**Kick-off: two-arm robotic cocktail bar**

We run bars at hotels and events, and we build and repair our own equipment. We need a bar where two robot arms mix drinks in front of guests. Plan for 30 bars a year. It is a premium product: looks and uptime matter more than first cost, but our own technicians must be able to repair everything, arms included.

**Arms**
- Two six-axis arms, each with 901 mm reach to the wrist centre and 6 kg payload.
- Tool face to ISO 9409-1-31.5-4-M5.
- Splash protection to IP54. Spirits, syrup and rinse water will get everywhere.

**Drinks**
- At least 90 bottles of 0.7 litre on line, up to 85 mm across and 300 mm high, changed without tools.
- Spirits in 25 ml measures, and at least ten pumped mixers.
- Shake 600 ml, ice included, without leaks. Rinse between drinks. The mixing vessel comes off for a nightly wash.
- Serve in our 450 ml cup: 130 mm high, 88 mm rim, 58 mm foot.
- One drink a minute.

**Place**
- The bar stands on our service cabinet, which holds the arm controllers, mixer pumps, rinse valve and waste tank. The cabinet supplies 230 V, 24 V, air at 6 bar and water at 2 bar.
- Above the cabinet, no more than 3.3 m wide, 2.4 m deep and 2.0 m high.
- No more than 1,000 kg, fully stocked.
- Two of our 40-inch displays (VESA 200) face the guests.

**Guests**
- They stand along the front and pick up their drinks by hand. Safety distances follow ISO 13855.
- An emergency stop within 0.55 m of any place along the guests' edge.

Please come back with a layout, load cases for every axis, and an honest list of what still has to be tested.

## Design

**Where do ninety bottles go?**

The bottles shape the room, so I start there. A bottle with a measure under it needs about 420 mm of height and, with space for hands, 155 mm of width. On the back wall, even at the full 3.3 m, 21 fit in a row. Ninety need five rows, or 2.1 m. That is over the height limit and leaves no wall for displays or mixers. Hung from a canopy over the whole counter, six rows of 17 give 102 bottles, and the wall stays free.

The arms could hang from the canopy too, but they would take bottle places and shake the structure that holds the glass. They stand on the frame under the counter, 1,174 mm apart. The outermost front bottle is 653 mm sideways and 500 mm forward of its arm, so 822 mm away. With the tool reaching out in front, the wrist gets there. The two work areas overlap by 628 mm (2 × 901 − 1,174), which is where one arm pours into the cup that the other holds.

Metering could use 102 solenoid valves, with 102 leads and outputs. I choose a mechanical measure instead: the vessel's rim lifts a 100 mm bar by 12 mm. The plug shuts off the bottle after 3 mm and the spout opens at 5 mm, so only the chamber's 25 ml runs out.

Four 60 × 120 × 5 steel posts carry the canopy. Sheets, beams and bottles put about 850 N m on each. With a section modulus near 50,000 mm³ that is 17 MPa. Frame and canopy are welded from laser-cut sheet and sawn tube, then bolted to the posts. The arm plates are ground and bolted on after welding, so weld distortion doesn't tilt the arms.

**Six axes inside a smooth skin**

Shoulder and elbow are 455 mm apart, and the wrist centre lies 420 mm out and 35 mm up from the elbow. With the shoulder 25 mm forward of axis 1, that gives 25 + 455 + 421 = 901 mm.

For the worst static case I stretch the arm level, with 6 kg held 100 mm in front of the flange. The link masses are estimates: 16, 5, 3.5 and 2.5 kg from the upper arm outward.

- Axis 2: 9.81 × (16 × 0.2 + 5 × 0.56 + 3.5 × 0.78 + 2.5 × 0.9 + 6 × 1.05) = 170 N m. A 750 W motor and a 100:1 reducer give 178 rated, 433 peak.
- Axis 3: 62 N m by the same sum. 400 W at 80:1 gives 76 rated.
- Axes 4 and 5: about 11 N m with the wrist bent. They have 29 and 19.
- Axis 6: 6 kg held 100 mm off its axis needs 5.9 N m. It has 7.
- Axis 1 carries no weight, only inertia, about 14.5 kg m² stretched. Its 395 N m peak reaches 360°/s in 0.23 s at best.

Two-stage planetary gearheads would be cheaper, but they are longer and have backlash. I take strain-wave reducers, each with its own crossed-roller bearing. Axes 1 and 4 have hollow ones, because the harness runs inside: an outside loom would catch on bottles. A belt lets the axis 1 motor stand off the axis and leaves the bore free.

On axes 2 and 3 a second bearing supports the far cheek. If both sides located the link, every error in the fork's width would load the reducer. The far bearing therefore slides on its journal, with 1 mm of room at the shoulder.

The links are sand-cast A356, except the small tilt body in the wrist, which is milled. At 60 of each a year a die would not pay, and a billet for the upper arm would weigh 58 kg (609 × 204 × 174 mm), with a neck that no cutter can hollow. At the neck, 433 N m gives about 10 MPa in a 7 mm wall. Even tripled at a tapped hole, that is less than the 50 MPa or so that sound A356 bears for good, so castability sets the wall, not strength. Covers are powder-printed PA12, painted, on foam gaskets squeezed from 1.5 to 1 mm. Journals and flanges are turned, and motor plates are laser-cut.

**Shaking without a leak**

The left arm carries a spun stainless tin of about 700 ml. A 16 mm air cylinder closes the lid. At 6 bar it pushes 121 N on a 16.6 mm arm, and the lid's centre is 59 mm from the hinge, so the seal gets 34 N. With 600 g of drink and about 120 g of lid, nothing is left on the seal at 34 / 0.72 = 47 m/s², nearly 5 g. It leaks sooner, so the shake's own acceleration has still to be worked out. Nothing goes through the tin's floor. A threaded sole is brazed under it, and one screw frees the tin for washing.

The right arm holds the cup in two half rings. Their 82 mm bore sits under the 88 mm rim, so the cup hangs by its shape and the gripper's 48 N only keeps the ring shut. Open, the tips stand 86 mm apart and pass the cup once it is on the counter.

Behind the wall, stainless recesses hold 13 mixer nozzles and a cup dropper. A niche between them rinses the upturned tin from above and below. Counter and wall are white cast acrylic. Spirits craze bare acrylic, so it is annealed and lacquered.

**Nothing between guest and drink**

A fixed screen would need a hatch for every drink. I use four laser scanners instead: two curtains across the front and one at each end. ISO 13855 asks for 1,600 × (0.06 + 0.02 + 0.15) + 128 = 496 mm, so 500 mm. Drinks are set down 595 mm behind the guests' edge, with the ring's front at about 535 mm, and the arms stand still while a guest reaches in.

The 0.15 s for braking is the weak figure. My inertia sum says that a stretched arm with 6 kg at full speed needs at least 0.23 s about axis 1, and 0.27 s on its way down about axis 2, where the weight takes 170 of the 433 N m. At full speed the distance would grow to about 690 mm, and further when axes 2 and 3 come down together: by the same masses, axis 3 then has 178 − 62 = 116 N m to stop what amounts to 9 kg m². The safety controller therefore holds the arm to 360 × 0.15 / 0.23 = 235°/s about axis 1, and to 116 × 0.15 / 9 = 1.9 rad/s, or 110°/s, about each of axes 2 and 3. The outermost bottles lie closer than 500 mm to the end curtains, so there the arms go at a monitored 250 mm/s. Even that is too near: the curtain is at most 1,485 − 1,240 = 245 mm away, and the 0.08 s before braking alone ask for 2,000 × 0.08 + 128 = 288 mm. A clear panel, about 10 kg in 3 mm polycarbonate, must take each end curtain's place, locked while the arms move. It has to open for changing bottles, and so thin a sheet gives way under a hand, so its frame, hinges and lock have still to be worked out, within the little mass that is left.

**Putting it together, and getting back in**

Frame, posts and wall come first, then the arm bases and the counter. The arms are built up link by link, and the harness is led through as they grow. Tools, recess linings, canopy, scanners and bottles follow. Each arm stands in an opening 8 mm larger than its foot on three sides, ringed by a kerb that keeps spills out, under a plinth in two halves. The axis 1 motor comes out downward through a hatch with the arm left standing.

**Check against the brief**

The model that follows still lacks the end panels and a way to reach the rear bottles, and both hold up its release.

- Reach: met, 901 mm.
- Payload 6 kg: to be tested. Static torque suffices at every axis, but axis 2 has only 8 N m to spare, and the link masses are estimates. They must be taken from the model, and if they grow, axis 2 needs a larger drive or lighter links. Bearing tilt and stiffness are open too. Rated torque holds to 3,000 rpm, and the top speeds of axes 4 to 6 need about 5,000, so those are for short moves.
- Tool face: met, with M5 threads on a 31.5 mm circle, a 40 mm spigot, a 20 mm bore and a 5 mm pin.
- Bottles: number and size met, 102, up to 95 × 330 mm, held by a thumb screw. Changing them isn't shown: the middle of the rear row hangs 1,420 mm from the ends and 1,720 mm from the front, beyond anyone's reach. The wall must open above the displays, or the hangers must slide out. I expect the shaker to reach about 60 of them; the right arm draws the rest straight into the cup. Whatever is shaken must be stocked on the left.
- Measure 25 ml: met by chamber volume, 26.3 ml less 1.3 ml of plunger; repeatability to be tested.
- Mixers: met, 13, but only four of them serve the shaker; the other nine fill the cup.
- Shaking 600 ml: volume met, leaks to be tested.
- Rinse and nightly wash: provided for; the rinse result is to be tested.
- Cup: met, the ring's 82 mm and the dropper's 92 mm bore suit the 88 mm rim.
- One drink a minute: to be tested. At full speed the planned moves would add up to 13.5 s. The speed limits stretch them to at most 13.5 × 360 / 110 = 44 s, without fetching the cup, the waits for liquid and any shaking beyond three strokes.
- Size: met, about 2.97 × 2.1 × 1.77 m over scanners, stop buttons and hoses.
- Mass: to be tested. The station's steel and acrylic alone come to about 660 kg, 60 kg more than the round 600 I would have allowed. With two displays of 6.5 kg that makes 104 + 2 + 660 + 13 + 102 × 1.9 = 973 kg. The end panels will add about 20 kg, not counting their frames and locks or the station's small parts, so the first bar has to be weighed. If it is over, twelve bottles must be left out together with their measures and hangers, which saves 23 kg and leaves 90.
- Displays: met as drawn. Openings of 862 × 441 mm, as wide as the recesses below, would hide 10 to 30 mm of the picture's edges. The picture is 886 × 498 mm, so the openings are 890 × 501 mm. I drew the displays 902 × 513 mm, which leaves the wall only 6 mm of frame to cover, so a real one must be measured before the wall is cut.
- Cabinet supplies: met in voltage and pressure. Two controllers of 2 kVA and the displays draw up to 18 A at 230 V, and you must tell me whether the cabinet gives that.
- ISO 13855: missed at the ends, until the panels are worked out. At the front, with the speed limits, it is to be tested, on measured braking time.
- Emergency stops: met, about 480 mm at most.
- IP54: to be tested.
- Repair by our own technicians: to be tested. Covers, hatches and plinths are screwed, but the support bearings are bonded in, and the axis 4 motor comes out only with the wrist off.
- Uptime: open, until the life of reducers, belts and harness is worked out.
- Cost: not costed. The processes suit 30 bars a year without hard tooling for the castings or covers.

Two more weak spots are mine. The heavy places of the castings may hold small shrinkage voids, so the first ones must be checked inside. The tool's air line runs outside the wrist, which limits axis 6 to half a turn each way.

design.py (build123d, millimetres) builds the pieces and their assembly, and ends with product, the parts list, where each made piece names the folder of its shop programs. Its other words: bodies: what moves as one, the first standing still; joins: how the copies of a body hold; joints: a tree, each at 0 in the pose drawn; loops: pins that close a linkage; couples: gears, screws, belts and cables; cables: drawn only; order: each copy with the way it comes from, and how far; show: about six seconds of the product at work; stands: false if it is held, hung or bolted down; mounted: what a wall, door or bench holds; yearly: how many are made in a year; spec: the ratings, loads, sizes and flows of such a product; drives: what moves each axis; tools: tool points with their payload. Part 1 of 6:

FILE: design.py
"""Two-arm robotic cocktail bar: two six-axis arms of 901 mm reach, a shaker, a cup carrier, and the cell they work in."""
import math
from collections import defaultdict, namedtuple
from contextlib import contextmanager
from functools import cache

from build123d import *


# ---------------------------------------------------------------- standards and allowances
PITCH = {3: 0.5, 4: 0.7, 5: 0.8, 6: 1, 8: 1.25, 10: 1.5, 12: 1, 16: 1.5}  # fine from M12 on, for sockets
TAP_DRILL = {3: 2.5, 4: 3.3, 5: 4.2, 6: 5, 8: 6.8, 10: 8.5, 12: 11, 16: 14.5}
CLEAR = {3: 3.4, 4: 4.5, 5: 5.5, 6: 6.6, 8: 9, 10: 11}
HEAD = {3: 5.5, 4: 7, 5: 8.5, 6: 10, 8: 13, 10: 16}  # ISO 4762
HEX_KEY = {3: 2.5, 4: 3, 5: 4, 6: 5, 8: 6, 10: 8}
HEAD_ROOM = {3: 6.5, 4: 8, 5: 10, 6: 11, 8: 15}
KEYS = {8: (2, 0.8), 12: (4, 1.5), 16: (5, 2), 25: (2, 0.8)}  # shaft: its key's width, and how far it stands out; the 25 is hollow, and keeps 1.3 under its keyway
LEAD_IN, SLIP, PRESS = 0.5, 0.04, 0.04  # chamfer of a seat; play and interference, both on the shaft
SPIGOT_PLAY, BEARING_FIT, BOND = 0.14, 0.02, 0.1  # bolted spigots from 100 mm up; journals m5; room for retaining compound
DRAFT, STOCK, PRINT = 1.3, 2, 25  # castings: draft, stock on machined faces, length of a core print
SPOT_FACE, SUNK = 18, 1  # seat of a mastering gauge cartridge
ZERO_MARK = (2, 1)  # diameter and depth of a drilled spot
DIMPLE, FORK_BLEND = (4, 0.5), 8  # the wider spots on the column; the round between a fork's root and its cheeks
GASKET_SHEET, GASKET = 1.5, 1  # a cover's foam gasket, free and squeezed to the cover's stops
PILOT = 2.5  # depth of the recess that centres a reducer's output or a motor

Turned = namedtuple("Turned", "outside inside edge", defaults=((), LEAD_IN))  # steps (diameter, from, to) along z
Seat = namedtuple("Seat", "place steps above", defaults=(STOCK + 1,))  # steps (diameter, depth[, FIT]) under the place
FIT = True

# ---------------------------------------------------------------- axes
SHOULDER = (25, 400)  # axis 2, forward of axis 1 and above the mounting face
ELBOW = (455, 0)  # axis 3 on the upper arm
WRIST = (420, 35)  # the wrist centre on the elbow housing
FLANGE = 80
# The arm's own ranges; the controller's work space, which also keeps it off counter, wall and bottles, is left out
RANGES = ((-170, 170), (-190, 45), (-120, 156), (-185, 185), (-120, 120), (-350, 350))
SPEEDS = (360, 300, 360, 381, 388, 615)
SAFE_SPEEDS = (235, 110, 110)  # what the safety controller allows axes 1 to 3, so that a stretched arm stops in 0.15 s
TORQUES = ((144, 395), (178, 433), (76, 178), (29, 56), (19, 43), (7, 23))  # rated (up to 3000 rpm) and peak: the lesser of the reducer and 75% of motor x ratio
BASE_X = 587
STANDS = {"left": (-BASE_X, 180), "right": (BASE_X, 0)}  # each base faces away from the middle of the bar
POSES = {"left": (-147.5, -36.5, 86, 116, 69.5, -144), "right": (-93, -71, 138, 6, -78, -0.5)}

# ---------------------------------------------------------------- bought drive parts
Reducer = namedtuple("Reducer", "kind ratio rated grams od ft pcd n m body depth outz outd opcd on om shaft bore stub")  # grams: housing, output, input
REDUCERS = {1: Reducer("high-torque hollow unit 32", 80, 153, (3130, 960, 270), 147, 11, 132, 12, 5, 115, 32.5, 25, 97, 72, 12, 5, 44, 36, 7),
            2: Reducer("high-torque unit 32", 100, 178, (1940, 975, 285), 138, 12, 125, 12, 6, 112, 20, 37, 90, 62, 8, 8, 36, 16, 0),
            3: Reducer("high-torque unit 25", 80, 82, (730, 725, 45), 107, 9, 96, 10, 5, 84, 8, 34, 72, 48, 8, 6, 12, 0, 22),
            4: Reducer("high-torque hollow unit 17", 80, 29, (700, 180, 120), 84, 7, 74, 8, 4, 64, 28.5, 20, 54, 43, 8, 4, 32, 25, 0),
            5: Reducer("flat unit 17", 80, 22, (205, 240, 15), 70, 5, 62, 8, 3, 53, 2, 28, 44, 30, 6, 4, 8, 0, 11),
            6: Reducer("flat unit 14", 50, 7, (405, 100, 15), 76, 5, 64, 20, 3, 58, 26, 12, 53, 47, 12, 3, 8, 0, 21)}
HOLLOW_END, HOLLOW_PCD = 54, 45  # input end of reducer 1, six M4
Motor = namedtuple("Motor", "kind grams side corner length flange pcd m pilot shaft reach bore plug turn")  # turn: from the power socket to the resolver's
MOTORS = {"Large": Motor("750 W, 2.4 N m, 4.8 A", 2900, 80, 104, 116, 8, 90, 5, 70, 16, 30, 0, "Large power plug", 90),
          "Medium": Motor("400 W, 1.27 N m, 2.8 A", 1600, 60, 80, 112, 6, 70, 4, 50, 12, 38, 0, "Large power plug", 90),
          "Hollow": Motor("200 W, 0.64 N m, 1.6 A, hollow shaft", 850, 58, 63, 76, 5, 55, 3, 40, 25, 20, 20, "Small power plug", -90),
          "Small": Motor("100 W, 0.32 N m, 1 A", 550, 40, 53, 90, 4, 46, 3, 30, 8, 18, 0, "Small power plug", 90)}
PLUGS, PLUG_NOSE = {"Large power plug": (15, 24, 10), "Small power plug": (7, 22, 10), "Resolver plug": (7, 18, 9)}, 7
Pulley = namedtuple("Pulley", "pitch teeth bore hub face grams screw")
PULLEYS = {"Base pulley": Pulley(5, 40, 16, 5, 11, 105, (4, 8)), "Elbow pulley": Pulley(5, 24, 12, 6, 11, 38, (4, 8)), "Wrist pulley": Pulley(3, 24, 8, 1, 7, 9, (3, 4))}
HTD = {5: (0.57, 2.2, 1.6, 6, 0.5, 1.7, 9), 3: (0.38, 1.3, 0.9, 9, 0.3, 1.2, 6)}  # pitch line over the teeth; groove depth, radius, flank angle, tip radius; belt back, width
BEARINGS = {"Shoulder": (120, 150, 16, 510), "Elbow": (60, 78, 10, 105), "Wrist": (40, 52, 7, 33), "Pinion": (8, 16, 5, 4)}  # bore, outside, width, grams
MITRE_MODULE, MITRE_TEETH, MITRE_FACE, MITRE_BACK, FLAT, SHIM = 1.25, 20, 5, 22, 3.3, 0.5

# ---------------------------------------------------------------- base, under the plinth
FOOT, FOOT_T, FOOT_PITCH, FOOT_PIN = 238, 16, 200, (8, 30, 18)  # pins: diameter, length, how deep they are pressed in
BASE_R, BASE_RIM, BASE_MOUTH, BASE_WALL = 119, 190, 176, 8
BOX_END, BOX_HALF, BOX_TOP = -205, 84, 178
BOX_WINDOW = (-64, 64, 32, 160, 10)
DECK_TOP, DECK_SEAT, DECK_PCD = 215, 204, 194
DECK_LAND, V_RING = 216.5, (202, 218, 8)  # the deck falls outward from the land that the V-ring wipes; the ring's seat, its groove's outside, its fitted width
DECK_CORD, DECK_GLAND = 2, (2.7, 1.5)  # the O-ring under the reducer's flange; width and depth of its step
BELT_1, MOTOR_1_FACE, PLATE_1 = 75, 138, 8  # distance between the pulleys
PILLARS = ((-55, 55), (-55, -55), (20, 75), (20, -75))
PANEL, PANEL_T = (-79, 79, 22, 172, 6), 5
PANEL_SOCKETS, PANEL_SEAL = ((8, 56, 16), (44, 56, 12)), 4.5  # data, air: y, z, thread; width of the gasket's rebate
MOTOR_SOCKET, SOCKET_FLANGE = (-36, 58, 42), (50.8, 39.7, 3)  # y, z, hole; side, screws and thickness of a MIL-DTL-5015 size 28 flange
PANEL_EARTH, FRAME_EARTH = (20, 82), (-180, 118)
BOARD, BOARD_Z, BOARD_HOLES, STANDOFF = (116, 70, 1.6), 121, (53, 30), 8
HEADERS = (*((x, y) for y in (-26, -14) for x in (-34, -12, 10)), (36, -20))  # six resolvers, data
STOP = (-141, -121, 11, 240)  # from x, to x, half width, top
STOP_FOOT, STOP_SCREW, STOP_NECK, BUFFER = (34, 10), 23, 6, (16, 20, 6)  # the peak torque sinks the lug 2.5 into its buffer
LUG_R, LUG_HALF = 137, 7  # the lug meets a buffer one degree past the range of axis 1
BUSH_SEATS = {1: 52, 4: 32}
GUIDE_1, SLEEVE_T = (32, 2, 130), 0.4  # tube: diameter, wall, lower end; the sleeve that lines it

# ---------------------------------------------------------------- column; rows: z, y0, y1, x0, x1, fullness
COLUMN_ROWS = ((212, -115, 115, -115, 115, 0), (236, -114, 114, -114, 112, 0), (262, -115, 115, -111, 97, 0.15), (295, -122, 122, -106, 85, 0.45),
               (330, -130, 130, -99, 92, 0.7), (365, -134, 134, -89, 106, 0.88), (400, -136, 136, -77, 112, 0.95), (430, -135, 135, -63, 107, 0.95),
               (455, -133, 133, -45, 92, 0.9), (472, -128, 128, -24, 74, 0.8), (481, -116, 116, -6, 56, 0.65), (486, -74, 74, 14, 36, 0.45))
COLUMN_FOOT, COLUMN_FLOOR, COLUMN_WALL, SADDLE, SADDLE_HOLE = 218, 239, 7, 289, 88
PLUG_HEAD = (94, 2)  # of the saddle's plug: diameter, thickness
CHEEK, HUB = 61, 59  # half widths of the shoulder and elbow forks, and of what turns in them
LEFT_WEB, RIGHT_WEB = 76, -72
CAP_D, CAP_SEAT, CAP_ANGLE = 140, 120, -32.5
HOOD_FOOT, HOOD_LEAN, HOOD_CORNER = (-89, 246), 6, 10  # the big cover's lower edge (y, z), the lean of its joint face, and the round between them
HOOD_SCREWS, HOOD_BOSS = ((-35, 292), (48, 292)), -88
TORQUE_SEAT, TORQUE_PCD, JOURNAL_2_SEAT, JOURNAL_2_PCD, MOTOR_2_FACE = 100, 118, 124, 135, -11
COLUMN_PAD, FOOT_STEP = (-8, 268), (223, 7)  # the step round the foot: diameter, height
COLUMN_DIMPLES = (273, 240)  # heights: over the spare threads, under the pad
CHEEK_SLOT, CHEEK_SLOT_SIZE = ((-83, 301), (-76, 350)), (8, 2)  # inside the right cheek: its ends; width, depth
COLUMN_TIE, ARM_TIE, TIE_HEIGHT, TIE_D = (6, 302), (372, 7), 25, 24  # where the loom is tied

# ---------------------------------------------------------------- upper arm; rows: x, y0, y1, z0, z1, fullness
ARM_ROWS = ((0, -78, 78, -87, 87, 1), (12, -78, 78, -86, 86, 1), (50, -74, 74, -74, 80, 0.9), (95, -63, 63, -52, 74, 0.75), (145, -57, 57, -31, 71, 0.7),
            (180, -57, 57, -26, 70, 0.7), (200, -67, 67, -27, 70, 0.75), (232, -103, 103, -31, 70, 0.85), (262, -123, 123, -36, 70, 0.92),
            (320, -126, 126, -46, 70, 0.97), (390, -127, 127, -58, 69, 0.97), (440, -127, 127, -66, 67, 0.97), (455, -127, 127, -67, 67, 0.97))
ARM_WALL, FORK_ROOT, ARM_SPLIT, BAY_FLOOR = 7, 315, 102, 71
RELIEF_Z, RELIEF_ANGLE = 62, 30  # from this height the fork's root leans back, to clear the forearm at the end of axis 3
GAUGE_Y, RIM_GAUGE = 76, 30  # the cartridges on the left cheek; the outer one stands so many degrees round its end
TAIL = ((185, -46), (200, -46), (256, -102))  # joint line of the long cover's tail
ARM_COVER_SCREWS = ((243, 17), (325, 60.5), (325, -34), (388, 60), (388, -46.5), (452, 59), (452, -59), (514, 0))
TAIL_SCREWS, TAIL_MIDDLE, TAIL_BOSS = ((192, 48), (192, -4)), (232, 19), -72
BELT_3, BELT_3_ANGLE, PLATE_3, JOURNAL_3_SEAT, JOURNAL_3_PCD = 180, 172.5, 6, 66, 79
PLATE_3_SCREWS = ((322, 42), (322, -6), (348, 42), (348, -6))

# ---------------------------------------------------------------- elbow housing
ELBOW_ROWS = ((0, -68, 68, -70, 84, 0.75), (15, -68, 68, -69, 84, 0.75), (60, -64, 64, -58, 85, 0.7), (120, -58, 58, -40, 86, 0.45),
              (185, -53, 53, -21, 87, 0.08), (210, -52, 52, -17, 87, 0))
ELBOW_WALL, SEAM, SEAM_GAP, ELBOW_WEB, ELBOW_PAD = 6, 204.5, 1, 36, 42
ELBOW_SPOT = ((94, 15), 12)  # a shallow spot face on the left side: its middle and diameter
REDUCER_4_SEAT, GUIDE_4, GUIDE_BEARING = 188, (18, 1, 76), 6

# ---------------------------------------------------------------- wrist housing and tilt body, about the wrist centre
WRIST_ROWS = ((-220, -52, 52, -52, 52, 0), (-211, -54, 53, -52, 52, 0.05), (-195, -63, 59, -52, 52, 0.4), (-172, -72, 69, -52, 52, 0.72),
              (-150, -76, 76, -51, 51, 0.88), (-80, -76, 77, -49, 49, 0.97), (-15, -75, 76, -45, 45, 0.97), (0, -75, 76, -45, 45, 0.97))
WRIST_WALL, WRIST_BACK, WRIST_CHEEK, WRIST_FLOOR, WRIST_SPLIT, WRIST_BAY = 5, -204, 46, 53, 60, 35.5
WRIST_BULKHEAD, WRIST_HOLE = -71, 52
WRIST_COVER_END, WRIST_BAY_END = {1: -156, -1: -190}, {1: -140, -1: -165}  # left, right
WRIST_SCREW_R, WRIST_TAIL_SCREW = 39.5, (-171, 0)  # only the right cover, the longer one, has a screw in its tail
WRIST_COVER_SCREWS = (WRIST_TAIL_SCREW, *((-146 + 46 * k, z) for k in range(4) for z in (WRIST_SCREW_R, -WRIST_SCREW_R)), (WRIST_SCREW_R, 0))
WRIST_FLAT, WRIST_FLAT_Z = (-136, -124, -52, -30, 4), 48  # a small milled flat, above and below
NOSE_THREAD = (52, 25)  # on the left cheek's end: its y, and degrees under the middle
WRIST_BELTS, WRIST_PLATE = {1: 96, -1: 138}, 4  # axis 6 on the left, axis 5 on the right
PORT, PORT_FACE, PORT_PLATE = (-180, 0), 52, (38, 38, 4)
WRIST_SOCKETS = ((-169, 30), (-169, -30))
CLIP_X, CLIP_HEIGHT, LINE_D = -195, 13, 5
TILT_R, TILT_HALF, TILT_FACE, TILT_WEB, TILT_EDGE = 41, 44.5, 57, -24, 4
TILT_CORNERS, TILT_SIDE_THREADS = (36, 32), (48, 30)  # spare M3 threads: y and z on the face, x and z on the left side
DARK_RING, DARK_RING_STEP = (90, 10, 80, 18), (71, 14)  # diameter and height of its rim, and of its face; the step that its screws lie in
KEEPER, KEEPER_PCD = (43.5, 13, 2), 28
TOOL_PCD, TOOL_PILOT, TOOL_BORE, TOOL_PIN = 31.5, 40, 20, 5  # ISO 9409-1-31.5-4-M5
PIN_SHANK, PIN_HEAD = 8, 6  # of the flange's pin

# ---------------------------------------------------------------- tools: x out of the flange, z up
ADAPTER_T, STUD_D, STUD_END, STUD_SCREW, COUPLING_X = 10, 16, 30, 21, {"left": 62, "right": 56}
BEAM_HALF, BEAM_TOP, BEAM_LOW, BEAM_FOOT = 13, 14, -16, -38
SPINE, LEVER_T, CRANK_T = (113, 121), 10, 6
CUP_X, CUP_FLOOR, CUP, CUP_COVE = 172, -70, (54, 90, 180, 1), 5  # foot, mouth, height, wall: 700 ml
CUP_SOLE, SOLE_BOSS = (42, 12), (16, 3, 12)  # the disc under the tin: diameter, thickness; its boss: diameter, height, flats
BRANCH_D, BRANCH_T, SPINE_HEEL, SPINE_SCREWS = 66, 8, (101, 16), tuple((y, z) for y in (9, -9) for z in (6, -18))
BRANCH_SCREWS = tuple((x, y) for x in (105.5, 116.5) for y in (8, -8))
HINGE_HALF, HINGE_X, HINGE_Z, HINGE_EAR = 20, (112, 123), (95, 126), 6  # the hinge block; its ears stand so far behind the fulcrum
SPINE_TOP, SPINE_THREAD, HINGE_WEB, HINGE_SCREW = 106, 9, 5, 100.5  # the block straddles the spine's end
FULCRUM, CRANK_ARM, PIN_D = (113, 120), (17, 11), 5  # with the lid shut, the cylinder's pin lies so far behind and above the fulcrum
# The lid's cylinder has the sizes of a CJ2D16-30, its rod eye those of a PHS5
STROKE, CLEVIS, CYLINDER_COVER = 30, (6.5, 10, 8), (20, 18.3)  # clevis: slot, pin to the slot's floor, radius
BARREL, ROD_OUT, ROD_THREAD = 47 + STROKE, 28, 15  # over both covers; the rod's end beyond them, drawn in
ROD_EYE, EYE_ON, ROD_NUT = (16, 8, 27), 11, (8, 2.5)  # head, ball's width, pin to the shank's end; how far it is screwed on; the lock nut's flats and height
LID_OPEN, SEAL_T, SEAL_SHEET, LID_D, LID_T, CUSHION = 90, 2, 3, 94, 8, 1.2
LEVER_H, LEVER_EYE, LID_NECK = 7, 7, 72
RING_X, RING_Z, RING = 178, 60, (118, 82, 18)
JAW_TIP, JAW_STROKE, JAW_GAP = 27, 16, 0.5  # open, the tips stand 86 apart and pass the cup
GRIPPER_X, GRIPPER, SLIDE = 94, (40, 84, 20), (18, 24, 25)  # behind the cup
GLASS, GLASS_LIP = (58, 88, 128), 2

# ---------------------------------------------------------------- station
RAIL, RAIL_WALL, POST_WALL, BEARER, ARM_PLATE, HATCH_T = 60, 3, 5, 120, (300, 19), 2  # frame
PLATE_BAR, PLATE_BAR_XS, PLATE_BOLT_Y, POST_PLATE = (40, 20), (-170, 135), 100, (120, 10)
JOIST, JOIST_WALL, JOIST_YS = 40, 2, (-890, -560, -200, 200, 515)
MOUNT = RAIL + 1 + ARM_PLATE[1]  # the plate's bars stand 1 over the rails
SLAB, COUNTER = 15, RAIL + BEARER + 15
HALF_WIDTH, FRONT, WALL_Y, WALL_T, COVE = 1420, -1270, 585, 12, 40
COUNTER_SEAM = -560  # two sheets, bonded and sanded flush
WELL_END, KERB, KERB_EAR = -285, (10, 20), (28, 12)  # the opening under a plinth and its upstand
APRON_Y, FRONT_RAIL_Y = -1160, -900  # just the heads of the stop buttons stand out beyond the counter
POSTS, POST_DEPTH = (-1290, -200, 200, 1290), 120  # each carries 850 N m of the canopy and its bottles
RECESS_X, RECESS_Z, SCREEN_Z, NICHE, CORNER = (314, 1176), (265, 662), (699, 1200), 99, 28
SCREEN_VIEW = (14, 5)  # a display's opening clears its picture of 886 x 498: how far it goes beyond the recess on each side, and its corners
LINER_DEPTH, LINER_T, LINER_Z = 190, 1.5, (230, 680)
LINER_SCREWS, PACKER = (330, 600), 2
PAN_Z, FALL_BACK, FALL_SIDE = 247, 2, 0.6  # each floor falls to a drain in its back corner
RACK, RACK_Y, RACK_Z, STILE, STILE_X = (-614, -435, 30, 2), 700, 488, (25, 6), (-860, 1080)  # the rack's tube: from, to, side, wall
RACK_END, RACK_ROD = (30, 15, 0.3), (25, 1.5)  # the dark end piece, its spigot, room for the epoxy; diameter and wall of the rods
NOZZLE_D, NOZZLE_LENGTH, NOZZLES, RACK_RODS = 10, 83, (-160, -190, -280, -310), (180, 295)  # from a recess's middle
LONG_NOZZLE, NOZZLE_PITCH = 113, 20  # in the right recess: three single ones, and two groups of three
LONG_NOZZLES = (-165, -105, -45, *(middle + k * NOZZLE_PITCH for middle in (15, 265) for k in (-1, 0, 1)))
NOZZLE_RAIL = (-190, 310, 50, 5)  # behind them: from, to, height, thickness
PUSH_IN, RINSER_TOP = (18, 20, 8), 26  # a fitting's body, the depth of its sockets, their floor from its corner
DROPPER, DROPPER_AT, DROPPER_PCD = (124, 92, 50, 330), (-290, 123), 108  # body, bore, height, top of its stack tube; over the right recess, left of the rail
DRAIN, SCREEN_RAIL, SCREEN_DEPTH, VESA = (40, 1.5, 40), (40, 5), 60, 200
RAIL_EAR = (POST_DEPTH - SCREEN_DEPTH, 6, 22)  # of a screen's rail: length, radius of its bend, its screw from its end
CANOPY_Z, CANOPY_T, CANOPY_SEAM, CANOPY_CORNER = 1650, 3, -770, 100
CANOPY_JOIST_YS = (355, -25, -405, CANOPY_SEAM, -1105)  # between the rows of screws
BOTTLE_PITCH, REAR_ROW, BOTTLE_ROWS = (155, 190), 450, 6
BOTTLES = tuple((BOTTLE_PITCH[0] * k, REAR_ROW - BOTTLE_PITCH[1] * row) for row in range(BOTTLE_ROWS) for k in range(-8, 9))
VALVE_TIP, VALVE_H, PUSH_BAR, BOTTLE_H = 1165, 120, 100, 300
VALVE_NECK, VALVE_BOSS, FORK_Z, FORK_T, BAR_Z = 21, 30, 109, 5, (4, 9)
VALVE_SHUTS, VALVE_POURS, VALVE_LIFT, VALVE_STROKE = 3, 5, 12, 15  # lifts of the bar: the bottle is shut off, the spout opens, the arm stops, the plunger would
HANGER, HANGER_BACK, HANGER_FOOT, CLAMP_T = (20, FORK_T, 6.5), 52, 56, 10  # strip: width, thickness, bends; behind the bottle; hexagonal foot: for bottles up to 95 x 330
SCANNER, SCANNER_Z, SCANNER_X = (102, 105, 100, 152), 1320, 1378  # width, height, body, length
SCANNER_YS, SCANNER_LEAN = (-840, -1040), 8  # each curtain slopes away from the arms, and the outer front one comes down on the guests' edge
BRACKET, LEAD_HOLE = (44, 10, 15), 10  # width, thickness, its middle before the scanner's; the hole in the canopy for the scanner's lead
STOP_BUTTONS = {"left stop button": -950, "stop button": 0, "right stop button": 950}  # under the guests' edge, no place of which is over 475 from one
STOP_BOX, STOP_PLATE, GLAND = (68, 27, 53, 2.5), (70, 6), (16, 8, 25)  # side, base, top, wall; side, thickness; thread, its length, height
# plinth outlines: height, tail, tail corner, nose corner, nose, half width
PLINTH = ((0, 180, 140, -325, -385, 173), (25, 178, 138, -322, -382, 171), (100, 171, 132, -195, -245, 166))
PLINTH_WALL, PLINTH_HOLE, RIB_T, RIB_THREAD = 3, 246, 25, 14
COLLAR, COLLAR_SHEET = 5.5, 8  # the free width of the ring between plinth and deck, and its height


# ---------------------------------------------------------------- ways of modelling
X, Y, Z = Vector(1, 0, 0), Vector(0, 1, 0), Vector(0, 0, 1)
UP = (Align.CENTER, Align.CENTER, Align.MIN)
DOWN = (Align.CENTER, Align.CENTER, Align.MAX)
CUT, KEEP = Mode.SUBTRACT, Mode.INTERSECT


def polar(r, angle, about=(0, 0)):
    return about[0] + r * math.cos(math.radians(angle)), about[1] + r * math.sin(math.radians(angle))


def facing(origin, way):
    """A place whose z looks along way."""
    way = Vector(way).normalized()
    across = Y if abs(way.X) > 0.9 else X
    return Location(Plane(origin, across - way * across.dot(way), way))


def side(y, point=(0, 0), way=None):
    """A place on a link's side at y, over the point (x, z) of its side view, looking outward."""
    return facing((point[0], y, point[1]), Y * (way or math.copysign(1, y)))


def circle(place, pcd, count, start=0):
    return [place * Pos(*polar(pcd / 2, start + 360 * k / count)) for k in range(count)]


def rod(d, low, high, place=Location()):
    return Solid.make_cylinder(d / 2, abs(high - low), Plane(place).offset(min(low, high)))


def cross_rod(d, y0, y1, point=(0, 0)):
    return rod(d, y0, y1, side(0, point, 1))


def block(x0, x1, y0, y1, z0, z1):
    return Solid.make_box(abs(x1 - x0), abs(y1 - y0), abs(z1 - z0), Plane((min(x0, x1), min(y0, y1), min(z0, z1))))


def outline(*corners):
    """A face through corners (u, v) or (u, v, radius)."""
    with BuildSketch() as sketch:
        points = [c[:2] for c in corners]
        area = sum(a[0] * b[1] - a[1] * b[0] for a, b in zip(points, points[1:] + points[:1]))
        Polygon(*(points if area > 0 else points[::-1]), align=None)
        for u, v, radius in (c for c in corners if len(c) > 2):
            fillet(sketch.vertices().sort_by_distance((u, v, 0))[0], radius)
    return sketch.face()


def window(u0, u1, v0, v1, radius):
    return outline((u0, v0, radius), (u1, v0, radius), (u1, v1, radius), (u0, v1, radius))


def lobes(a, ra, b, rb):
    """Two circles and the tangents between them."""
    heading = math.degrees(math.atan2(b[1] - a[1], b[0] - a[0]))
    spread = math.degrees(math.acos((ra - rb) / math.dist(a, b)))
    a0, a1, b0, b1 = (polar(r, heading + s * spread, c) for c, r in ((a, ra), (b, rb)) for s in (1, -1))
    return Face(Wire([Edge.make_three_point_arc(a0, polar(-ra, heading, a), a1), Edge.make_line(a1, b1),
                      Edge.make_three_point_arc(b1, polar(rb, heading, b), b0), Edge.make_line(b0, a0)]))


def wider(face, by):
    return Face(face.outer_wire().offset_2d(by))


def across(face, y0, y1):
    """A side view (x, z) drawn out from y0 to y1."""
    return Solid.extrude(Plane.XZ.offset(-max(y0, y1)) * face, -Y * abs(y1 - y0))


def upright(face, z0, z1):
    return Solid.extrude(Plane.XY.offset(z0) * face, Z * (z1 - z0))


def lathe_line(steps, edge):
    """The (radius, z) line of steps (diameter, from, to). Corners that stand out are chamfered: edge > 0 outside, < 0 in a bore."""
    line = []
    for k, (d, z0, z1) in enumerate(steps):
        for z, way, other in ((z0, 1, k - 1), (z1, -1, k + 1)):
            free = not 0 <= other < len(steps) or (d - steps[other][0]) / edge > 2.5
            line += [(d / 2 - edge, z), (d / 2, z + way * abs(edge))][::way] if free else [(d / 2, z)]
    return line


def spun(points):
    return Solid.revolve(Plane.XZ * outline(*points), 360, Axis.Z)


def turned(shape):
    outer = lathe_line(shape.outside, shape.edge)
    inner = lathe_line(shape.inside, -shape.edge) or [(0, outer[0][1]), (0, outer[-1][1])]
    return spun(outer + inner[::-1])


def drill(places, d, depth, above=0):
    add([rod(d, -depth, above, place) for place in places], mode=CUT)


def tap(places, m, depth, blind=True, above=0):
    """Tapped holes; under a blind one the tap drill goes three pitches further."""
    core, floor = TAP_DRILL[m] / 2, depth + 3 * PITCH[m]
    hole = spun([(0, above), (m / 2, above), (m / 2, -depth), *([(core, -depth), (core, -floor), (0, -floor)] if blind else [(0, -depth)])])
    add([place * hole for place in places], mode=CUT)


def counterbore(places, m, grip, above=30):
    """Clearance holes for cap screws whose heads bear at the places."""
    hole = spun([(0, above), (HEAD_ROOM[m] / 2, above), (HEAD_ROOM[m] / 2, 0), (CLEAR[m] / 2, 0), (CLEAR[m] / 2, -grip - 1), (0, -grip - 1)])
    add([place * hole for place in places], mode=CUT)


def bore(seat):
    """A stepped seat, with a lead-in at each step that fits."""
    line, top = [(0, seat.above)], seat.above
    for k, (d, depth, *fits) in enumerate(seat.steps):
        mouth = top if k else 0
        line += [(d / 2 + LEAD_IN, top)] * (mouth != top) + [(d / 2 + LEAD_IN, mouth), (d / 2, mouth - LEAD_IN)] if fits else [(d / 2, top)]
        top = -depth
        line.append((d / 2, top))
    add(seat.place * spun(line + [(0, top)]), mode=CUT)


def lifted(places, by):
    return [place * Pos(0, 0, by) for place in places]


def quarters(x, y0, y1, z0, z1, full):
    """The four arcs of a link's section at x. full: 0 an ellipse, 1 nearly square. They lean in from the parting at y = 0."""
    round_, square = [(1, 0), (1, 0.331), (0.866, 0.631)], [(1, 0), (1, 0.75), (1, 1)]
    half = [(a + (c - a) * full, b + (d - b) * full) for (a, b), (c, d) in zip(round_, square)]
    poles, mid, high = half + [p[::-1] for p in half[::-1]], (z0 + z1) / 2, (z1 - z0) / 2
    lean = math.tan(math.radians(DRAFT)) * min(1, 3 * full)
    return [Edge.make_bezier(*[(x, y * u, mid + way * v * (high - lean * abs(y) * u)) for u, v in poles[::turn]])
            for y, way, turn in ((y1, 1, 1), (y0, 1, -1), (y0, -1, 1), (y1, -1, -1))]


def even(rows, count=26):
    """Rows at even steps, on curves that pass through the given ones without overshoot."""
    steps = [math.hypot(b[0] - a[0], max(abs(v - u) for u, v in zip(a[1:5], b[1:5]))) for a, b in zip(rows, rows[1:])]
    rates = [[(v - u) / h for u, v in zip(a, b)] for a, b, h in zip(rows, rows[1:], steps)]
    slopes = [rates[0], *([2 * p * q / (p + q) if p * q > 0 else 0 for p, q in zip(a, b)] for a, b in zip(rates, rates[1:])), rates[-1]]
    out = []
    for i in range(count):
        s, k = i * sum(steps) / (count - 1), 0
        while k < len(steps) - 1 and s > steps[k]:
            s, k = s - steps[k], k + 1
        t, h = s / steps[k], steps[k]
        out.append([(1 + 2 * t) * (1 - t) ** 2 * a + t * (1 - t) ** 2 * h * p + t * t * (3 - 2 * t) * b + t * t * (t - 1) * h * q
                    for a, b, p, q in zip(rows[k], rows[k + 1], slopes[k], slopes[k + 1])])
    return out


def inset(rows, wall):
    """The rows of the room behind a wall."""
    out = []
    for k, row in enumerate(rows):
        a, b = rows[max(k - 1, 0)], rows[min(k + 1, len(rows) - 1)]
        inner = [row[i] + wall * math.hypot(1, (b[i] - a[i]) / (b[0] - a[0])) * (1 if i % 2 else -1) for i in range(1, 5)]
        if inner[3] - inner[2] > 4 * wall:
            out.append((row[0], *inner, row[5]))
    return out


@cache
def skin(rows, wall=0, barrels=(), standing=False):
    """A link's smooth body through rows (x, y0, y1, z0, z1, full), or with wall the room in it.
    barrels: the ends (0, -1) that half a turn about y closes. standing: the rows run up z."""
    rows = even(inset(rows, wall) if wall else rows)
    solid = Solid.make_loft([(Plane((0, 0, 0), Z, X) if standing else Plane.XY) * Wire(quarters(*row)) for row in rows])
    for end in barrels:
        x, y0, y1, z0, z1, _ = rows[end]
        mid = (z0 + z1) / 2
        half = Face(Wire(quarters(*rows[end])[:2] + [Edge.make_line((x, y0, mid), (x, y1, mid))]))
        solid = solid.fuse(Solid.revolve(half, 180, Axis((x, 0, mid), Y if end else -Y)), tol=1e-4).solid()
    return solid


def drafted(face, y0, y1, draft=DRAFT):
    """A side view drawn out from y0, narrowing toward y1."""
    narrow = face.outer_wire().offset_2d(-abs(y1 - y0) * math.tan(math.radians(draft)), Kind.INTERSECTION)
    return Solid.make_loft([Plane.XZ.offset(-y0) * face.outer_wire(), Plane.XZ.offset(-y1) * narrow], ruled=True)


def fork_gap(face, half, blend=0):
    """A side view drawn out both ways from the parting, with its outer edges rounded."""
    halves = [drafted(face, 0, y) for y in (half, -half)]
    if blend:
        halves = [one.fillet(blend, [edge for edge in one.edges() if abs(edge.center().Y) > half - 1]) for one in halves]
    return halves[0].fuse(halves[1])


def cored(seat, steps=None):
    """The core of a seat: smaller by the stock, with a tapered print."""
    steps = steps or seat.steps
    radius = steps[0][0] / 2 - STOCK
    line, top = [(0, seat.above + PRINT), (radius - 2, seat.above + PRINT)], 0
    for d, depth, *_ in steps:
        line += [(d / 2 - STOCK, top), (d / 2 - STOCK, STOCK - depth)]
        top = STOCK - depth
    return seat.place * spun(line + [(0, top)])


def cored_bay(face, floor, split):
    """The core of a belt bay, with its print."""
    out = math.copysign(1, floor)
    small = Face(face.outer_wire().offset_2d(-STOCK))
    return drafted(small, floor + out * STOCK, split + out * PRINT)


def roof(x, way, half=140):
    """What lies beyond a drafted end face at x, as seen from above."""
    lean = way * half * math.tan(math.radians(DRAFT))
    return outline((x, 0), (x - lean, half), (x + 20 * way, half), (x + 20 * way, -half), (x - lean, -half))


def met(shape, start, way, sunk=0):
    """Where a line from start first meets a shape: a place that looks back along it."""
    hits = [point for point, _ in shape.find_intersection_points(Axis(start, way))]
    return facing(min(hits, key=lambda point: (point - Vector(start)).length), -Vector(way)) * Pos(0, 0, -sunk)


def cartridge_seats(places, depth):
    drill(places, SPOT_FACE, 0, 7)
    tap(places, 8, depth, blind=False)


def spots(places, d, depth):
    add([place * spun([(0, 1), (d / 2, 1), (d / 2, -depth), (0, -depth - 0.3 * d)]) for place in places], mode=CUT)


def zero_marks(places):
    """Spots that face each other across each joint with the axes at 0, -90, 90, 0, 0, 0. They tell the motor's turn, and its resolver the rest."""
    spots(places, *ZERO_MARK)


def cover_stops(bolts, grip, m, bay, room=0):
    """Half-round pads outside the screws, on which a cover is clamped; with room, their holes in its gasket."""
    sealed = across(Face(bay.outer_wire().offset_2d(m + 1 - room)), -150, 150)
    return [rod(CLEAR[m] + 3 + 2 * room, -grip - 4 * room, 2 * GASKET - grip, place) - sealed for place in bolts]


def gasket(link, plane, bolts=(), grip=0, m=4, bay=None):
    """A flat gasket in the shape of a link's joint face."""
    faces = [f for f in link.faces().filter_by(GeomType.PLANE) if abs(plane.to_local_coords(f.center()).Z) < 0.01 and f.normal_at().dot(plane.z_dir) > 0.999]
    with BuildPart() as seal:
        extrude(max(faces, key=lambda f: f.area), GASKET_SHEET, dir=plane.z_dir)
        if bolts:
            drill(bolts, CLEAR[m], 30)
            add(cover_stops(bolts, grip, m, bay, 0.25), mode=CUT)
    return seal.part


# ---------------------------------------------------------------- where the drives and their screws sit, each in its link
R1, R2, R3, R4, R5, R6 = REDUCERS.values()
LARGE, MEDIUM, HOLLOW, SMALL = MOTORS.values()
MOTOR_3 = polar(BELT_3, BELT_3_ANGLE, ELBOW)
WRIST_SEAM = SEAM + SEAM_GAP - WRIST[0]
REDUCER_AT = {1: Pos(0, 0, DECK_SEAT), 2: side(HUB - R2.outz), 3: side(BAY_FLOOR + R3.ft, ELBOW, -1), 4: facing((REDUCER_4_SEAT, 0, WRIST[1]), X),
              5: side(-WRIST_FLOOR - R5.ft, way=1), 6: facing((TILT_FACE, 0, 0), X)}
OUTPUT_AT = {1: REDUCER_AT[1], 2: side(HUB - R2.outz, SHOULDER), 3: side(BAY_FLOOR + R3.ft, way=-1), 4: facing((REDUCER_4_SEAT - WRIST[0], 0, 0), X),
             5: REDUCER_AT[5], 6: facing((TILT_FACE - FLANGE, 0, 0), X)}
MOTOR_AT = {1: Pos(-BELT_1, 0, MOTOR_1_FACE) * Rot(Z=180), 2: side(MOTOR_2_FACE, way=1) * Rot(Z=180), 3: side(BAY_FLOOR, MOTOR_3) * Rot(Z=180),
            4: REDUCER_AT[4] * Pos(0, 0, -R4.depth) * Rot(Z=-90), 5: side(-WRIST_FLOOR, (-WRIST_BELTS[-1], 0)) * Rot(Z=90),
            6: side(WRIST_FLOOR, (-WRIST_BELTS[1], 0)) * Rot(Z=90)}


def flange_bolts(axis, z=0):
    unit = REDUCERS[axis]
    return circle(REDUCER_AT[axis] * Pos(0, 0, z), unit.pcd, unit.n)


def output_bolts(axis, grip):
    unit = REDUCERS[axis]
    return circle(OUTPUT_AT[axis] * Pos(0, 0, unit.outz + grip), unit.opcd, unit.on)


def motor_bolts(axis, motor):
    return flipped(circle(MOTOR_AT[axis], motor.pcd, 4, 45))


def coupling_at(hand):
    """Under the shaker; on the side of the cup carrier, which comes down to the counter"""
    return facing((COUPLING_X[hand], 0, BEAM_LOW), -Z) * Rot(Z=180) if hand == "left" else side(-BEAM_HALF, (COUPLING_X[hand], 0)) * Rot(Z=180)


def flipped(places):
    return [place * Rot(X=180) for place in places]


def sides(y, points):
    return [side(y, point) for point in points]


def square(half_u, half_v, about=(0, 0)):
    return [(about[0] + a * half_u, about[1] + b * half_v) for a in (-1, 1) for b in (-1, 1)]


FOOT_BOLTS = [Pos(x, y, FOOT_T) for x, y in square(FOOT_PITCH / 2, FOOT_PITCH / 2)]
FOOT_PINS = [Pos(FOOT_PITCH / 2 + 8, y, 0) for y in (-75, 75)]
DECK_BOLTS = circle(Pos(0, 0, BASE_RIM), DECK_PCD, 8, 22.5)
PANEL_AT = facing((BOX_END, 0, 0), X)
PANEL_BOLTS = flipped([PANEL_AT * Pos(y, z) for y in (-72, 72) for z in (34, 97, 160)])
SOCKET_AT = PANEL_AT * Pos(*MOTOR_SOCKET[:2], -PANEL_T) * Rot(X=180)
SOCKET_BOLTS = [Pos(point) for point in square(SOCKET_FLANGE[1] / 2, SOCKET_FLANGE[1] / 2)]
EARTH_STUDS = (PANEL_AT * Pos(*PANEL_EARTH, -PANEL_T) * Rot(X=180), Pos(FRAME_EARTH) * Rot(Z=180))
TORQUE_BOLTS = circle(side(LEFT_WEB, SHOULDER), TORQUE_PCD, 8, 22.5 - CAP_ANGLE)
CAP_BOLTS = circle(side(CAP_SEAT + 2, SHOULDER), TORQUE_PCD + 4, 2, -CAP_ANGLE)
JOURNAL_2_BOLTS = circle(side(RIGHT_WEB, SHOULDER), JOURNAL_2_PCD, 6, 40)
HOOD_TOP = polar(JOURNAL_2_PCD / 2, 70, SHOULDER)
HOOD_BOLTS, HOOD_TOP_BOLT = sides(HOOD_BOSS - 19, HOOD_SCREWS), side(-118, HOOD_TOP)
JOURNAL_3_BOLTS = circle(side(-BAY_FLOOR, ELBOW), JOURNAL_3_PCD, 4, 45)
STOP_X = sum(STOP[:2]) / 2
STOP_BOLTS = [Pos(STOP_X, y, BASE_RIM) for y in (STOP_SCREW, -STOP_SCREW)]
COLUMN_PAD_HOLES = sides(120, [(COLUMN_PAD[0] + x, COLUMN_PAD[1]) for x in (-13, 13)])
COLUMN_TIE_AT, ARM_TIE_AT = side(-CHEEK - COLUMN_WALL, COLUMN_TIE) * Rot(Z=90), side(-BAY_FLOOR, ARM_TIE)
SHAFT_2_END, SHAFT_4_SCREW = side(MOTOR_2_FACE + LARGE.reach), facing((-R4.shaft / 2, 0, 10 - R4.depth), -X)  # where the wave generators are held
MOTOR_4_SEAT = Seat(facing((0, 0, -R4.depth), -Z), ((HOLLOW.pilot, PILOT + 0.5, FIT),), 0)  # H6 for an h6 spigot: the motor runs within 0.016 of the reducer's axis
JOURNAL_5_BOLT = facing((-BEARINGS["Wrist"][0] / 2, 34, 0), -X)
KEEPER_BOLTS = circle(Pos(), KEEPER_PCD, 3)
ARM_COVER_GRIP, WRIST_COVER_GRIP = 4, 6
WRIST_PLATE_SCREWS = square(10, 28)
PORT_BOLTS = sides(PORT_FACE, square(15, 15, PORT))
TOOL_PLUG_AT = side(PORT_FACE, WRIST_SOCKETS[0]) * Rot(Z=-150)
TOOL_FACE = facing((0, 0, 0), X)
TOOL_THREADS = [place for k, place in enumerate(circle(Pos(), TOOL_PCD, 8, 90)) if k]


# ---------------------------------------------------------------- base
BASE_SEATS = {"mouth": Seat(Pos(0, 0, BASE_RIM), ((BASE_MOUTH, 24, FIT),))}


@cache
def base_blank():
    with BuildPart() as blank:
        with BuildSketch(Plane.XY.offset(-STOCK)) as tub:
            Circle(BASE_R - 1)
            add(window(BOX_END - 5.5, 0, -BOX_HALF - 2, BOX_HALF + 2, 10))
            fillet(tub.vertices().group_by(Axis.X)[-1] if len(tub.vertices()) == 6 else tub.vertices().group_by(Axis.X)[-2], 12)
        extrude(amount=BASE_RIM + 2 * STOCK, taper=DRAFT)
        add(across(outline((STOP[0] - 4, BASE_RIM + 4), (STOP[0] - 20, BOX_TOP, 10), (-230, BOX_TOP), (-230, BASE_RIM + 4)), -100, 100), mode=CUT)
        with BuildSketch(Plane.XY.offset(-STOCK)):
            RectangleRounded(FOOT, FOOT, 22)
        extrude(amount=FOOT_T + STOCK, taper=2)
    return blank.part


@cache
def base_core():
    inner, ceiling = BASE_R - BASE_WALL, BOX_TOP - BASE_WALL
    with BuildPart() as core:
        with BuildSketch(Plane.XY.offset(-STOCK)) as room:
            Circle(inner)
            add(window(BOX_END + 11, 0, BASE_WALL - BOX_HALF - 2, BOX_HALF + 2 - BASE_WALL, 14))
        extrude(amount=ceiling + STOCK, taper=DRAFT)
        extrude(room.sketch, amount=PRINT, dir=-Z, taper=4)
        add([cored(BASE_SEATS["mouth"]), base_blank() & Solid.extrude(PANEL_AT * Pos(0, 0, 20) * Face(window(*BOX_WINDOW).outer_wire().offset_2d(-STOCK)), X * -30)])
    return core.part


def make_base():
    with BuildPart() as base:
        add(base_blank())
        add(base_core(), mode=CUT)
        add(block(BOX_END, FOOT, -FOOT, FOOT, 0, BASE_RIM), mode=KEEP)
        bore(BASE_SEATS["mouth"])
        extrude(PANEL_AT * window(*BOX_WINDOW), 20, mode=CUT)
        extrude(PANEL_AT * wider(window(*BOX_WINDOW), PANEL_SEAL), GASKET, dir=X, mode=CUT)
        drill(FOOT_BOLTS, CLEAR[10], FOOT_T)
        drill(lifted(FOOT_PINS, FOOT_T), 8, FOOT_T)
        tap(DECK_BOLTS + STOP_BOLTS, 8, 22, blind=False)
        tap(PANEL_BOLTS, 4, 8)
    return base.part


def make_panel_gasket():
    with BuildPart() as seal:
        add(upright(wider(window(*BOX_WINDOW), PANEL_SEAL - 0.2), 0, GASKET_SHEET))
        extrude(window(*BOX_WINDOW), GASKET_SHEET, mode=CUT)
    return seal.part


# ---------------------------------------------------------------- column
COLUMN_GAP = ((-135, SADDLE), (50, SADDLE, 30), (135, 216), (135, 505), (-135, 505))
HOOD_PLANE = Plane(Pos(0, *HOOD_FOOT) * Rot(X=90 + HOOD_LEAN))
COLUMN_SEATS = {"foot": Seat(facing((0, 0, COLUMN_FOOT), -Z), ((R1.od, 4), (R1.body + 3, 8.5), (R1.outd, 11, FIT), (BUSH_SEATS[1], 27, FIT)), 7),
                "left": Seat(side(CAP_SEAT + 16, SHOULDER), ((CAP_D + 1, 16), (135, CAP_SEAT + 16 - LEFT_WEB), (TORQUE_SEAT, 80, FIT))),
                "right": Seat(side(RIGHT_WEB - 48, SHOULDER), ((146, 48), (JOURNAL_2_SEAT, 64, FIT)))}


def column_skin(wall=0):
    return skin(COLUMN_ROWS, wall, standing=True)


def hood_zone(lift):
    return Location(HOOD_PLANE) * Rot(Y=-90) * upright(outline((lift, lift, HOOD_CORNER - lift), (80, lift), (80, 300), (lift, 300)), -150, 150)


def foot_step():
    """It runs out on both sides of the stop lug."""
    r = FOOT_STEP[0] / 2 + 10
    with BuildSketch() as band:
        SlotArc(Edge.make_three_point_arc(polar(r, 10), polar(r, 180), polar(r, -10)), 20)
    return band.face()


def seal_groove():
    """In the column's foot, outside the deck's screws: the wall round it is a skirt that drips clear of the lip."""
    with BuildSketch() as ring:
        Circle(V_RING[1] / 2)
        Circle(V_RING[0] / 2, mode=CUT)
    return ring.face()


def cheek_slot(more=0):
    width, depth = CHEEK_SLOT_SIZE
    return across(lobes(CHEEK_SLOT[0], width / 2 + more, CHEEK_SLOT[1], width / 2 + more), 1 - CHEEK, -CHEEK - depth - more)


@cache
def column_marks():
    """The gauge cartridge of axis 2, and four spare threads low on the back."""
    way = Vector(*polar(1, 135)).rotate(Axis.X, 90)
    cartridge = met(column_skin(), Vector(SHOULDER[0], 88, SHOULDER[1]) + way * 200, -way, SUNK)
    return cartridge, [met(column_skin(), (-200, y, z), X) for y, z in square(10, 10, (0, 240))]


def column_zeros():
    return [met(column_skin(), (-200, 0.01, STOP[3] + 3), X), met(column_skin(), (SHOULDER[0], CHEEK + 4, 600), -Z)]


def column_dimples():
    return [met(column_skin(), (-200, 0.01, COLUMN_DIMPLES[0]), X), met(column_skin(), (COLUMN_PAD[0], 200, COLUMN_DIMPLES[1]), -Y)]


def stop_lug(low):
    return fork_gap(outline((100, low), (LUG_R, low), (LUG_R, 237, 4), (100, 242)), LUG_HALF)


@cache
def column_blank():
    with BuildPart() as blank:
        add(column_skin())
        add(Plane((-150, 0, 0), Z, X) * upright(roof(COLUMN_FOOT - 5, -1), 0, 300), mode=CUT)
        add(Location(HOOD_PLANE) * Rot(Y=-90) * upright(outline((STOCK, 7), (80, -5), (80, 300), (STOCK, 300)), -150, 150), mode=CUT)
        add(stop_lug(COLUMN_FOOT - STOCK))
        add(drafted(Pos(*COLUMN_PAD) * lobes((-13, 0), 11, (13, 0), 11), 110, 120, 10))
    return blank.part


@cache
def column_core():
    gap = outline(*COLUMN_GAP)
    with BuildPart() as core:
        add(column_skin(COLUMN_WALL))
        add(block(-150, 150, -150, 150, 200, COLUMN_FLOOR + STOCK), mode=CUT)
        add(across(Face(gap.outer_wire().offset_2d(COLUMN_WALL)), -CHEEK - COLUMN_WALL, CHEEK + COLUMN_WALL), mode=CUT)
        add([cross_rod(190, RIGHT_WEB - STOCK, LEFT_WEB + STOCK, SHOULDER), cross_rod(190, CAP_SEAT - 7, 150, SHOULDER)], mode=CUT)
        add([cross_rod(16, -CHEEK, HOOD_BOSS - STOCK, point) for point in HOOD_SCREWS], mode=CUT)
        add(cheek_slot(COLUMN_WALL), mode=CUT)
        add([fork_gap(gap, CHEEK, FORK_BLEND) - stop_lug(210), cheek_slot()])
        add([cored(COLUMN_SEATS["left"], COLUMN_SEATS["left"].steps[1:]), cored(COLUMN_SEATS["foot"], COLUMN_SEATS["foot"].steps[3:])])
        add([cross_rod(JOURNAL_2_SEAT - 2 * STOCK, 0, RIGHT_WEB - 5, SHOULDER), rod(SADDLE_HOLE, SADDLE - 20, SADDLE + 10)])
    return core.part

@cache
def make_column():
    cartridge, spares = column_marks()
    with BuildPart() as column:
        add(column_blank())
        add(column_core(), mode=CUT)
        add(block(-150, 150, -150, 150, 200, COLUMN_FOOT), mode=CUT)
        add(hood_zone(0), mode=CUT)
        add(upright(foot_step(), COLUMN_FOOT - 1, COLUMN_FOOT + FOOT_STEP[1]), mode=CUT)
        add(upright(seal_groove(), DECK_LAND, DECK_LAND + V_RING[2]), mode=CUT)
        for seat in COLUMN_SEATS.values():
            bore(seat)
        add(rod(R1.opcd + 11, COLUMN_FLOOR, COLUMN_FLOOR + 4), mode=CUT)
        drill(output_bolts(1, 10), CLEAR[R1.om], 10)
        tap(TORQUE_BOLTS, 6, LEFT_WEB - CHEEK, blind=False)
        tap(JOURNAL_2_BOLTS, 4, -RIGHT_WEB - CHEEK, blind=False)
        drill(sides(HOOD_BOSS, HOOD_SCREWS), 18, 0, 10)
        tap(sides(HOOD_BOSS, HOOD_SCREWS), 5, 13)
        tap(COLUMN_PAD_HOLES, 5, 16, blind=False)
        tap([COLUMN_TIE_AT], 4, COLUMN_WALL, blind=False)
        cartridge_seats([cartridge], 14)
        tap(spares[1::2], 6, 12, blind=False, above=2)
        tap(spares[::2], 6, 10, above=2)
        zero_marks(column_zeros())
        spots(column_dimples(), *DIMPLE)
    return column.part


def make_column_cover():
    with BuildPart() as hollow:
        add(column_skin(3))
        add([cross_rod(15, HOOD_BOSS, -150, point) for point in HOOD_SCREWS] + [cross_rod(12, -100, -150, HOOD_TOP)], mode=CUT)
    with BuildPart() as cover:
        add(column_skin())
        add(hood_zone(GASKET), mode=KEEP)
        add(hollow.part, mode=CUT)
        add([cross_rod(13, HOOD_BOSS, HOOD_BOSS - 12, point) for point in HOOD_SCREWS] + [cross_rod(9, RIGHT_WEB - 6, -116, HOOD_TOP)])
        counterbore(HOOD_BOLTS, 5, 19)
        counterbore([HOOD_TOP_BOLT], 4, 41)
    return cover.part


def make_column_gasket():
    return gasket(make_column(), HOOD_PLANE)


def make_ledge_gasket():
    """Under the cover's lower edge. A dab of sealant joins it to the other gasket in each corner."""
    return gasket(make_column(), Plane(Location(HOOD_PLANE) * Rot(X=-90)))


def make_shoulder_cap():
    with BuildPart() as cap:
        add(column_skin())
        add(cross_rod(CAP_D, CAP_SEAT + GASKET, 150, SHOULDER), mode=KEEP)
        add(cross_rod(108, CAP_SEAT, CAP_SEAT + 8, SHOULDER), mode=CUT)
        add([rod(9, LEFT_WEB + 10 - CAP_SEAT - 2, 0, place) for place in CAP_BOLTS])
        counterbore(CAP_BOLTS, 4, 40)
    return cap.part


def make_cap_gasket():
    return make_washer(CAP_D - 8, CAP_D, GASKET_SHEET)


# ---------------------------------------------------------------- upper arm
ARM_GAP = ((FORK_ROOT - (90 - RELIEF_Z) * math.tan(math.radians(RELIEF_ANGLE)), 90), (FORK_ROOT, RELIEF_Z, FORK_BLEND),
           (FORK_ROOT, -14, 8), (235, -85), (540, -85), (540, 90))
ARM_SEATS = {"reducer": Seat(side(HUB), ((R2.od + 2, R2.outz), (R2.body, R2.outz + R2.depth + 1, FIT))),
             "motor": Seat(side(-HUB), ((*BEARINGS["Shoulder"][1:3], FIT), (142, HUB + MOTOR_2_FACE), (LARGE.pilot, 66, FIT))),
             "left": Seat(side(BAY_FLOOR, ELBOW), ((R3.body, 14, FIT),)), "right": Seat(side(-BAY_FLOOR, ELBOW), ((JOURNAL_3_SEAT, 14, FIT),))}
HUB_FLAT, GATE_FLAT = 135, -86  # the hub's faces run out in the neck; the flat where the runner is milled off


def arm_skin(wall=0):
    return skin(ARM_ROWS, wall, (0, -1))


def arm_bay():
    return lobes((288, 17), 38, ELBOW, R3.od / 2 + 0.5)


def tail_zone(lift, slant):
    """What the long cover takes of the upper arm's right side."""
    (x0, y0), (x1, _), (x2, y2) = TAIL
    x1, x2 = x1 + lift - slant, x2 + lift - slant
    return upright(outline((x0 + lift, y0 - lift), (x1, y0 - lift), (x2, y2 - lift), (540, y2 - lift), (540, -150), (x0 - 3 * max(lift - 1, 0) + lift, -150)), -100, 100)


@cache
def arm_marks():
    """The gauge cartridges of axes 2 and 3."""
    way = Z.rotate(Axis.Y, -RIM_GAUGE)
    rim = met(arm_skin(), Vector(ELBOW[0], GAUGE_Y, ELBOW[1]) - way * 200, way, SUNK)
    return [met(arm_skin(), (62, 38, 200), -Z, SUNK), met(arm_skin(), (408, GAUGE_Y, -200), Z, SUNK), rim]


def arm_zeros():
    return [side(HUB, (92, 0)), met(arm_skin(), (ELBOW[0] - 0.01, CHEEK + 4, -200), Z)]


@cache
def arm_blank():
    with BuildPart() as blank:
        add(arm_skin())
        add([block(-100, HUB_FLAT, s * (HUB + STOCK), s * 100, -100, 100) for s in (1, -1)], mode=CUT)
        add([block(200, 540, ARM_SPLIT + STOCK, 150, -100, 100), tail_zone(STOCK, 0)], mode=CUT)
    return blank.part
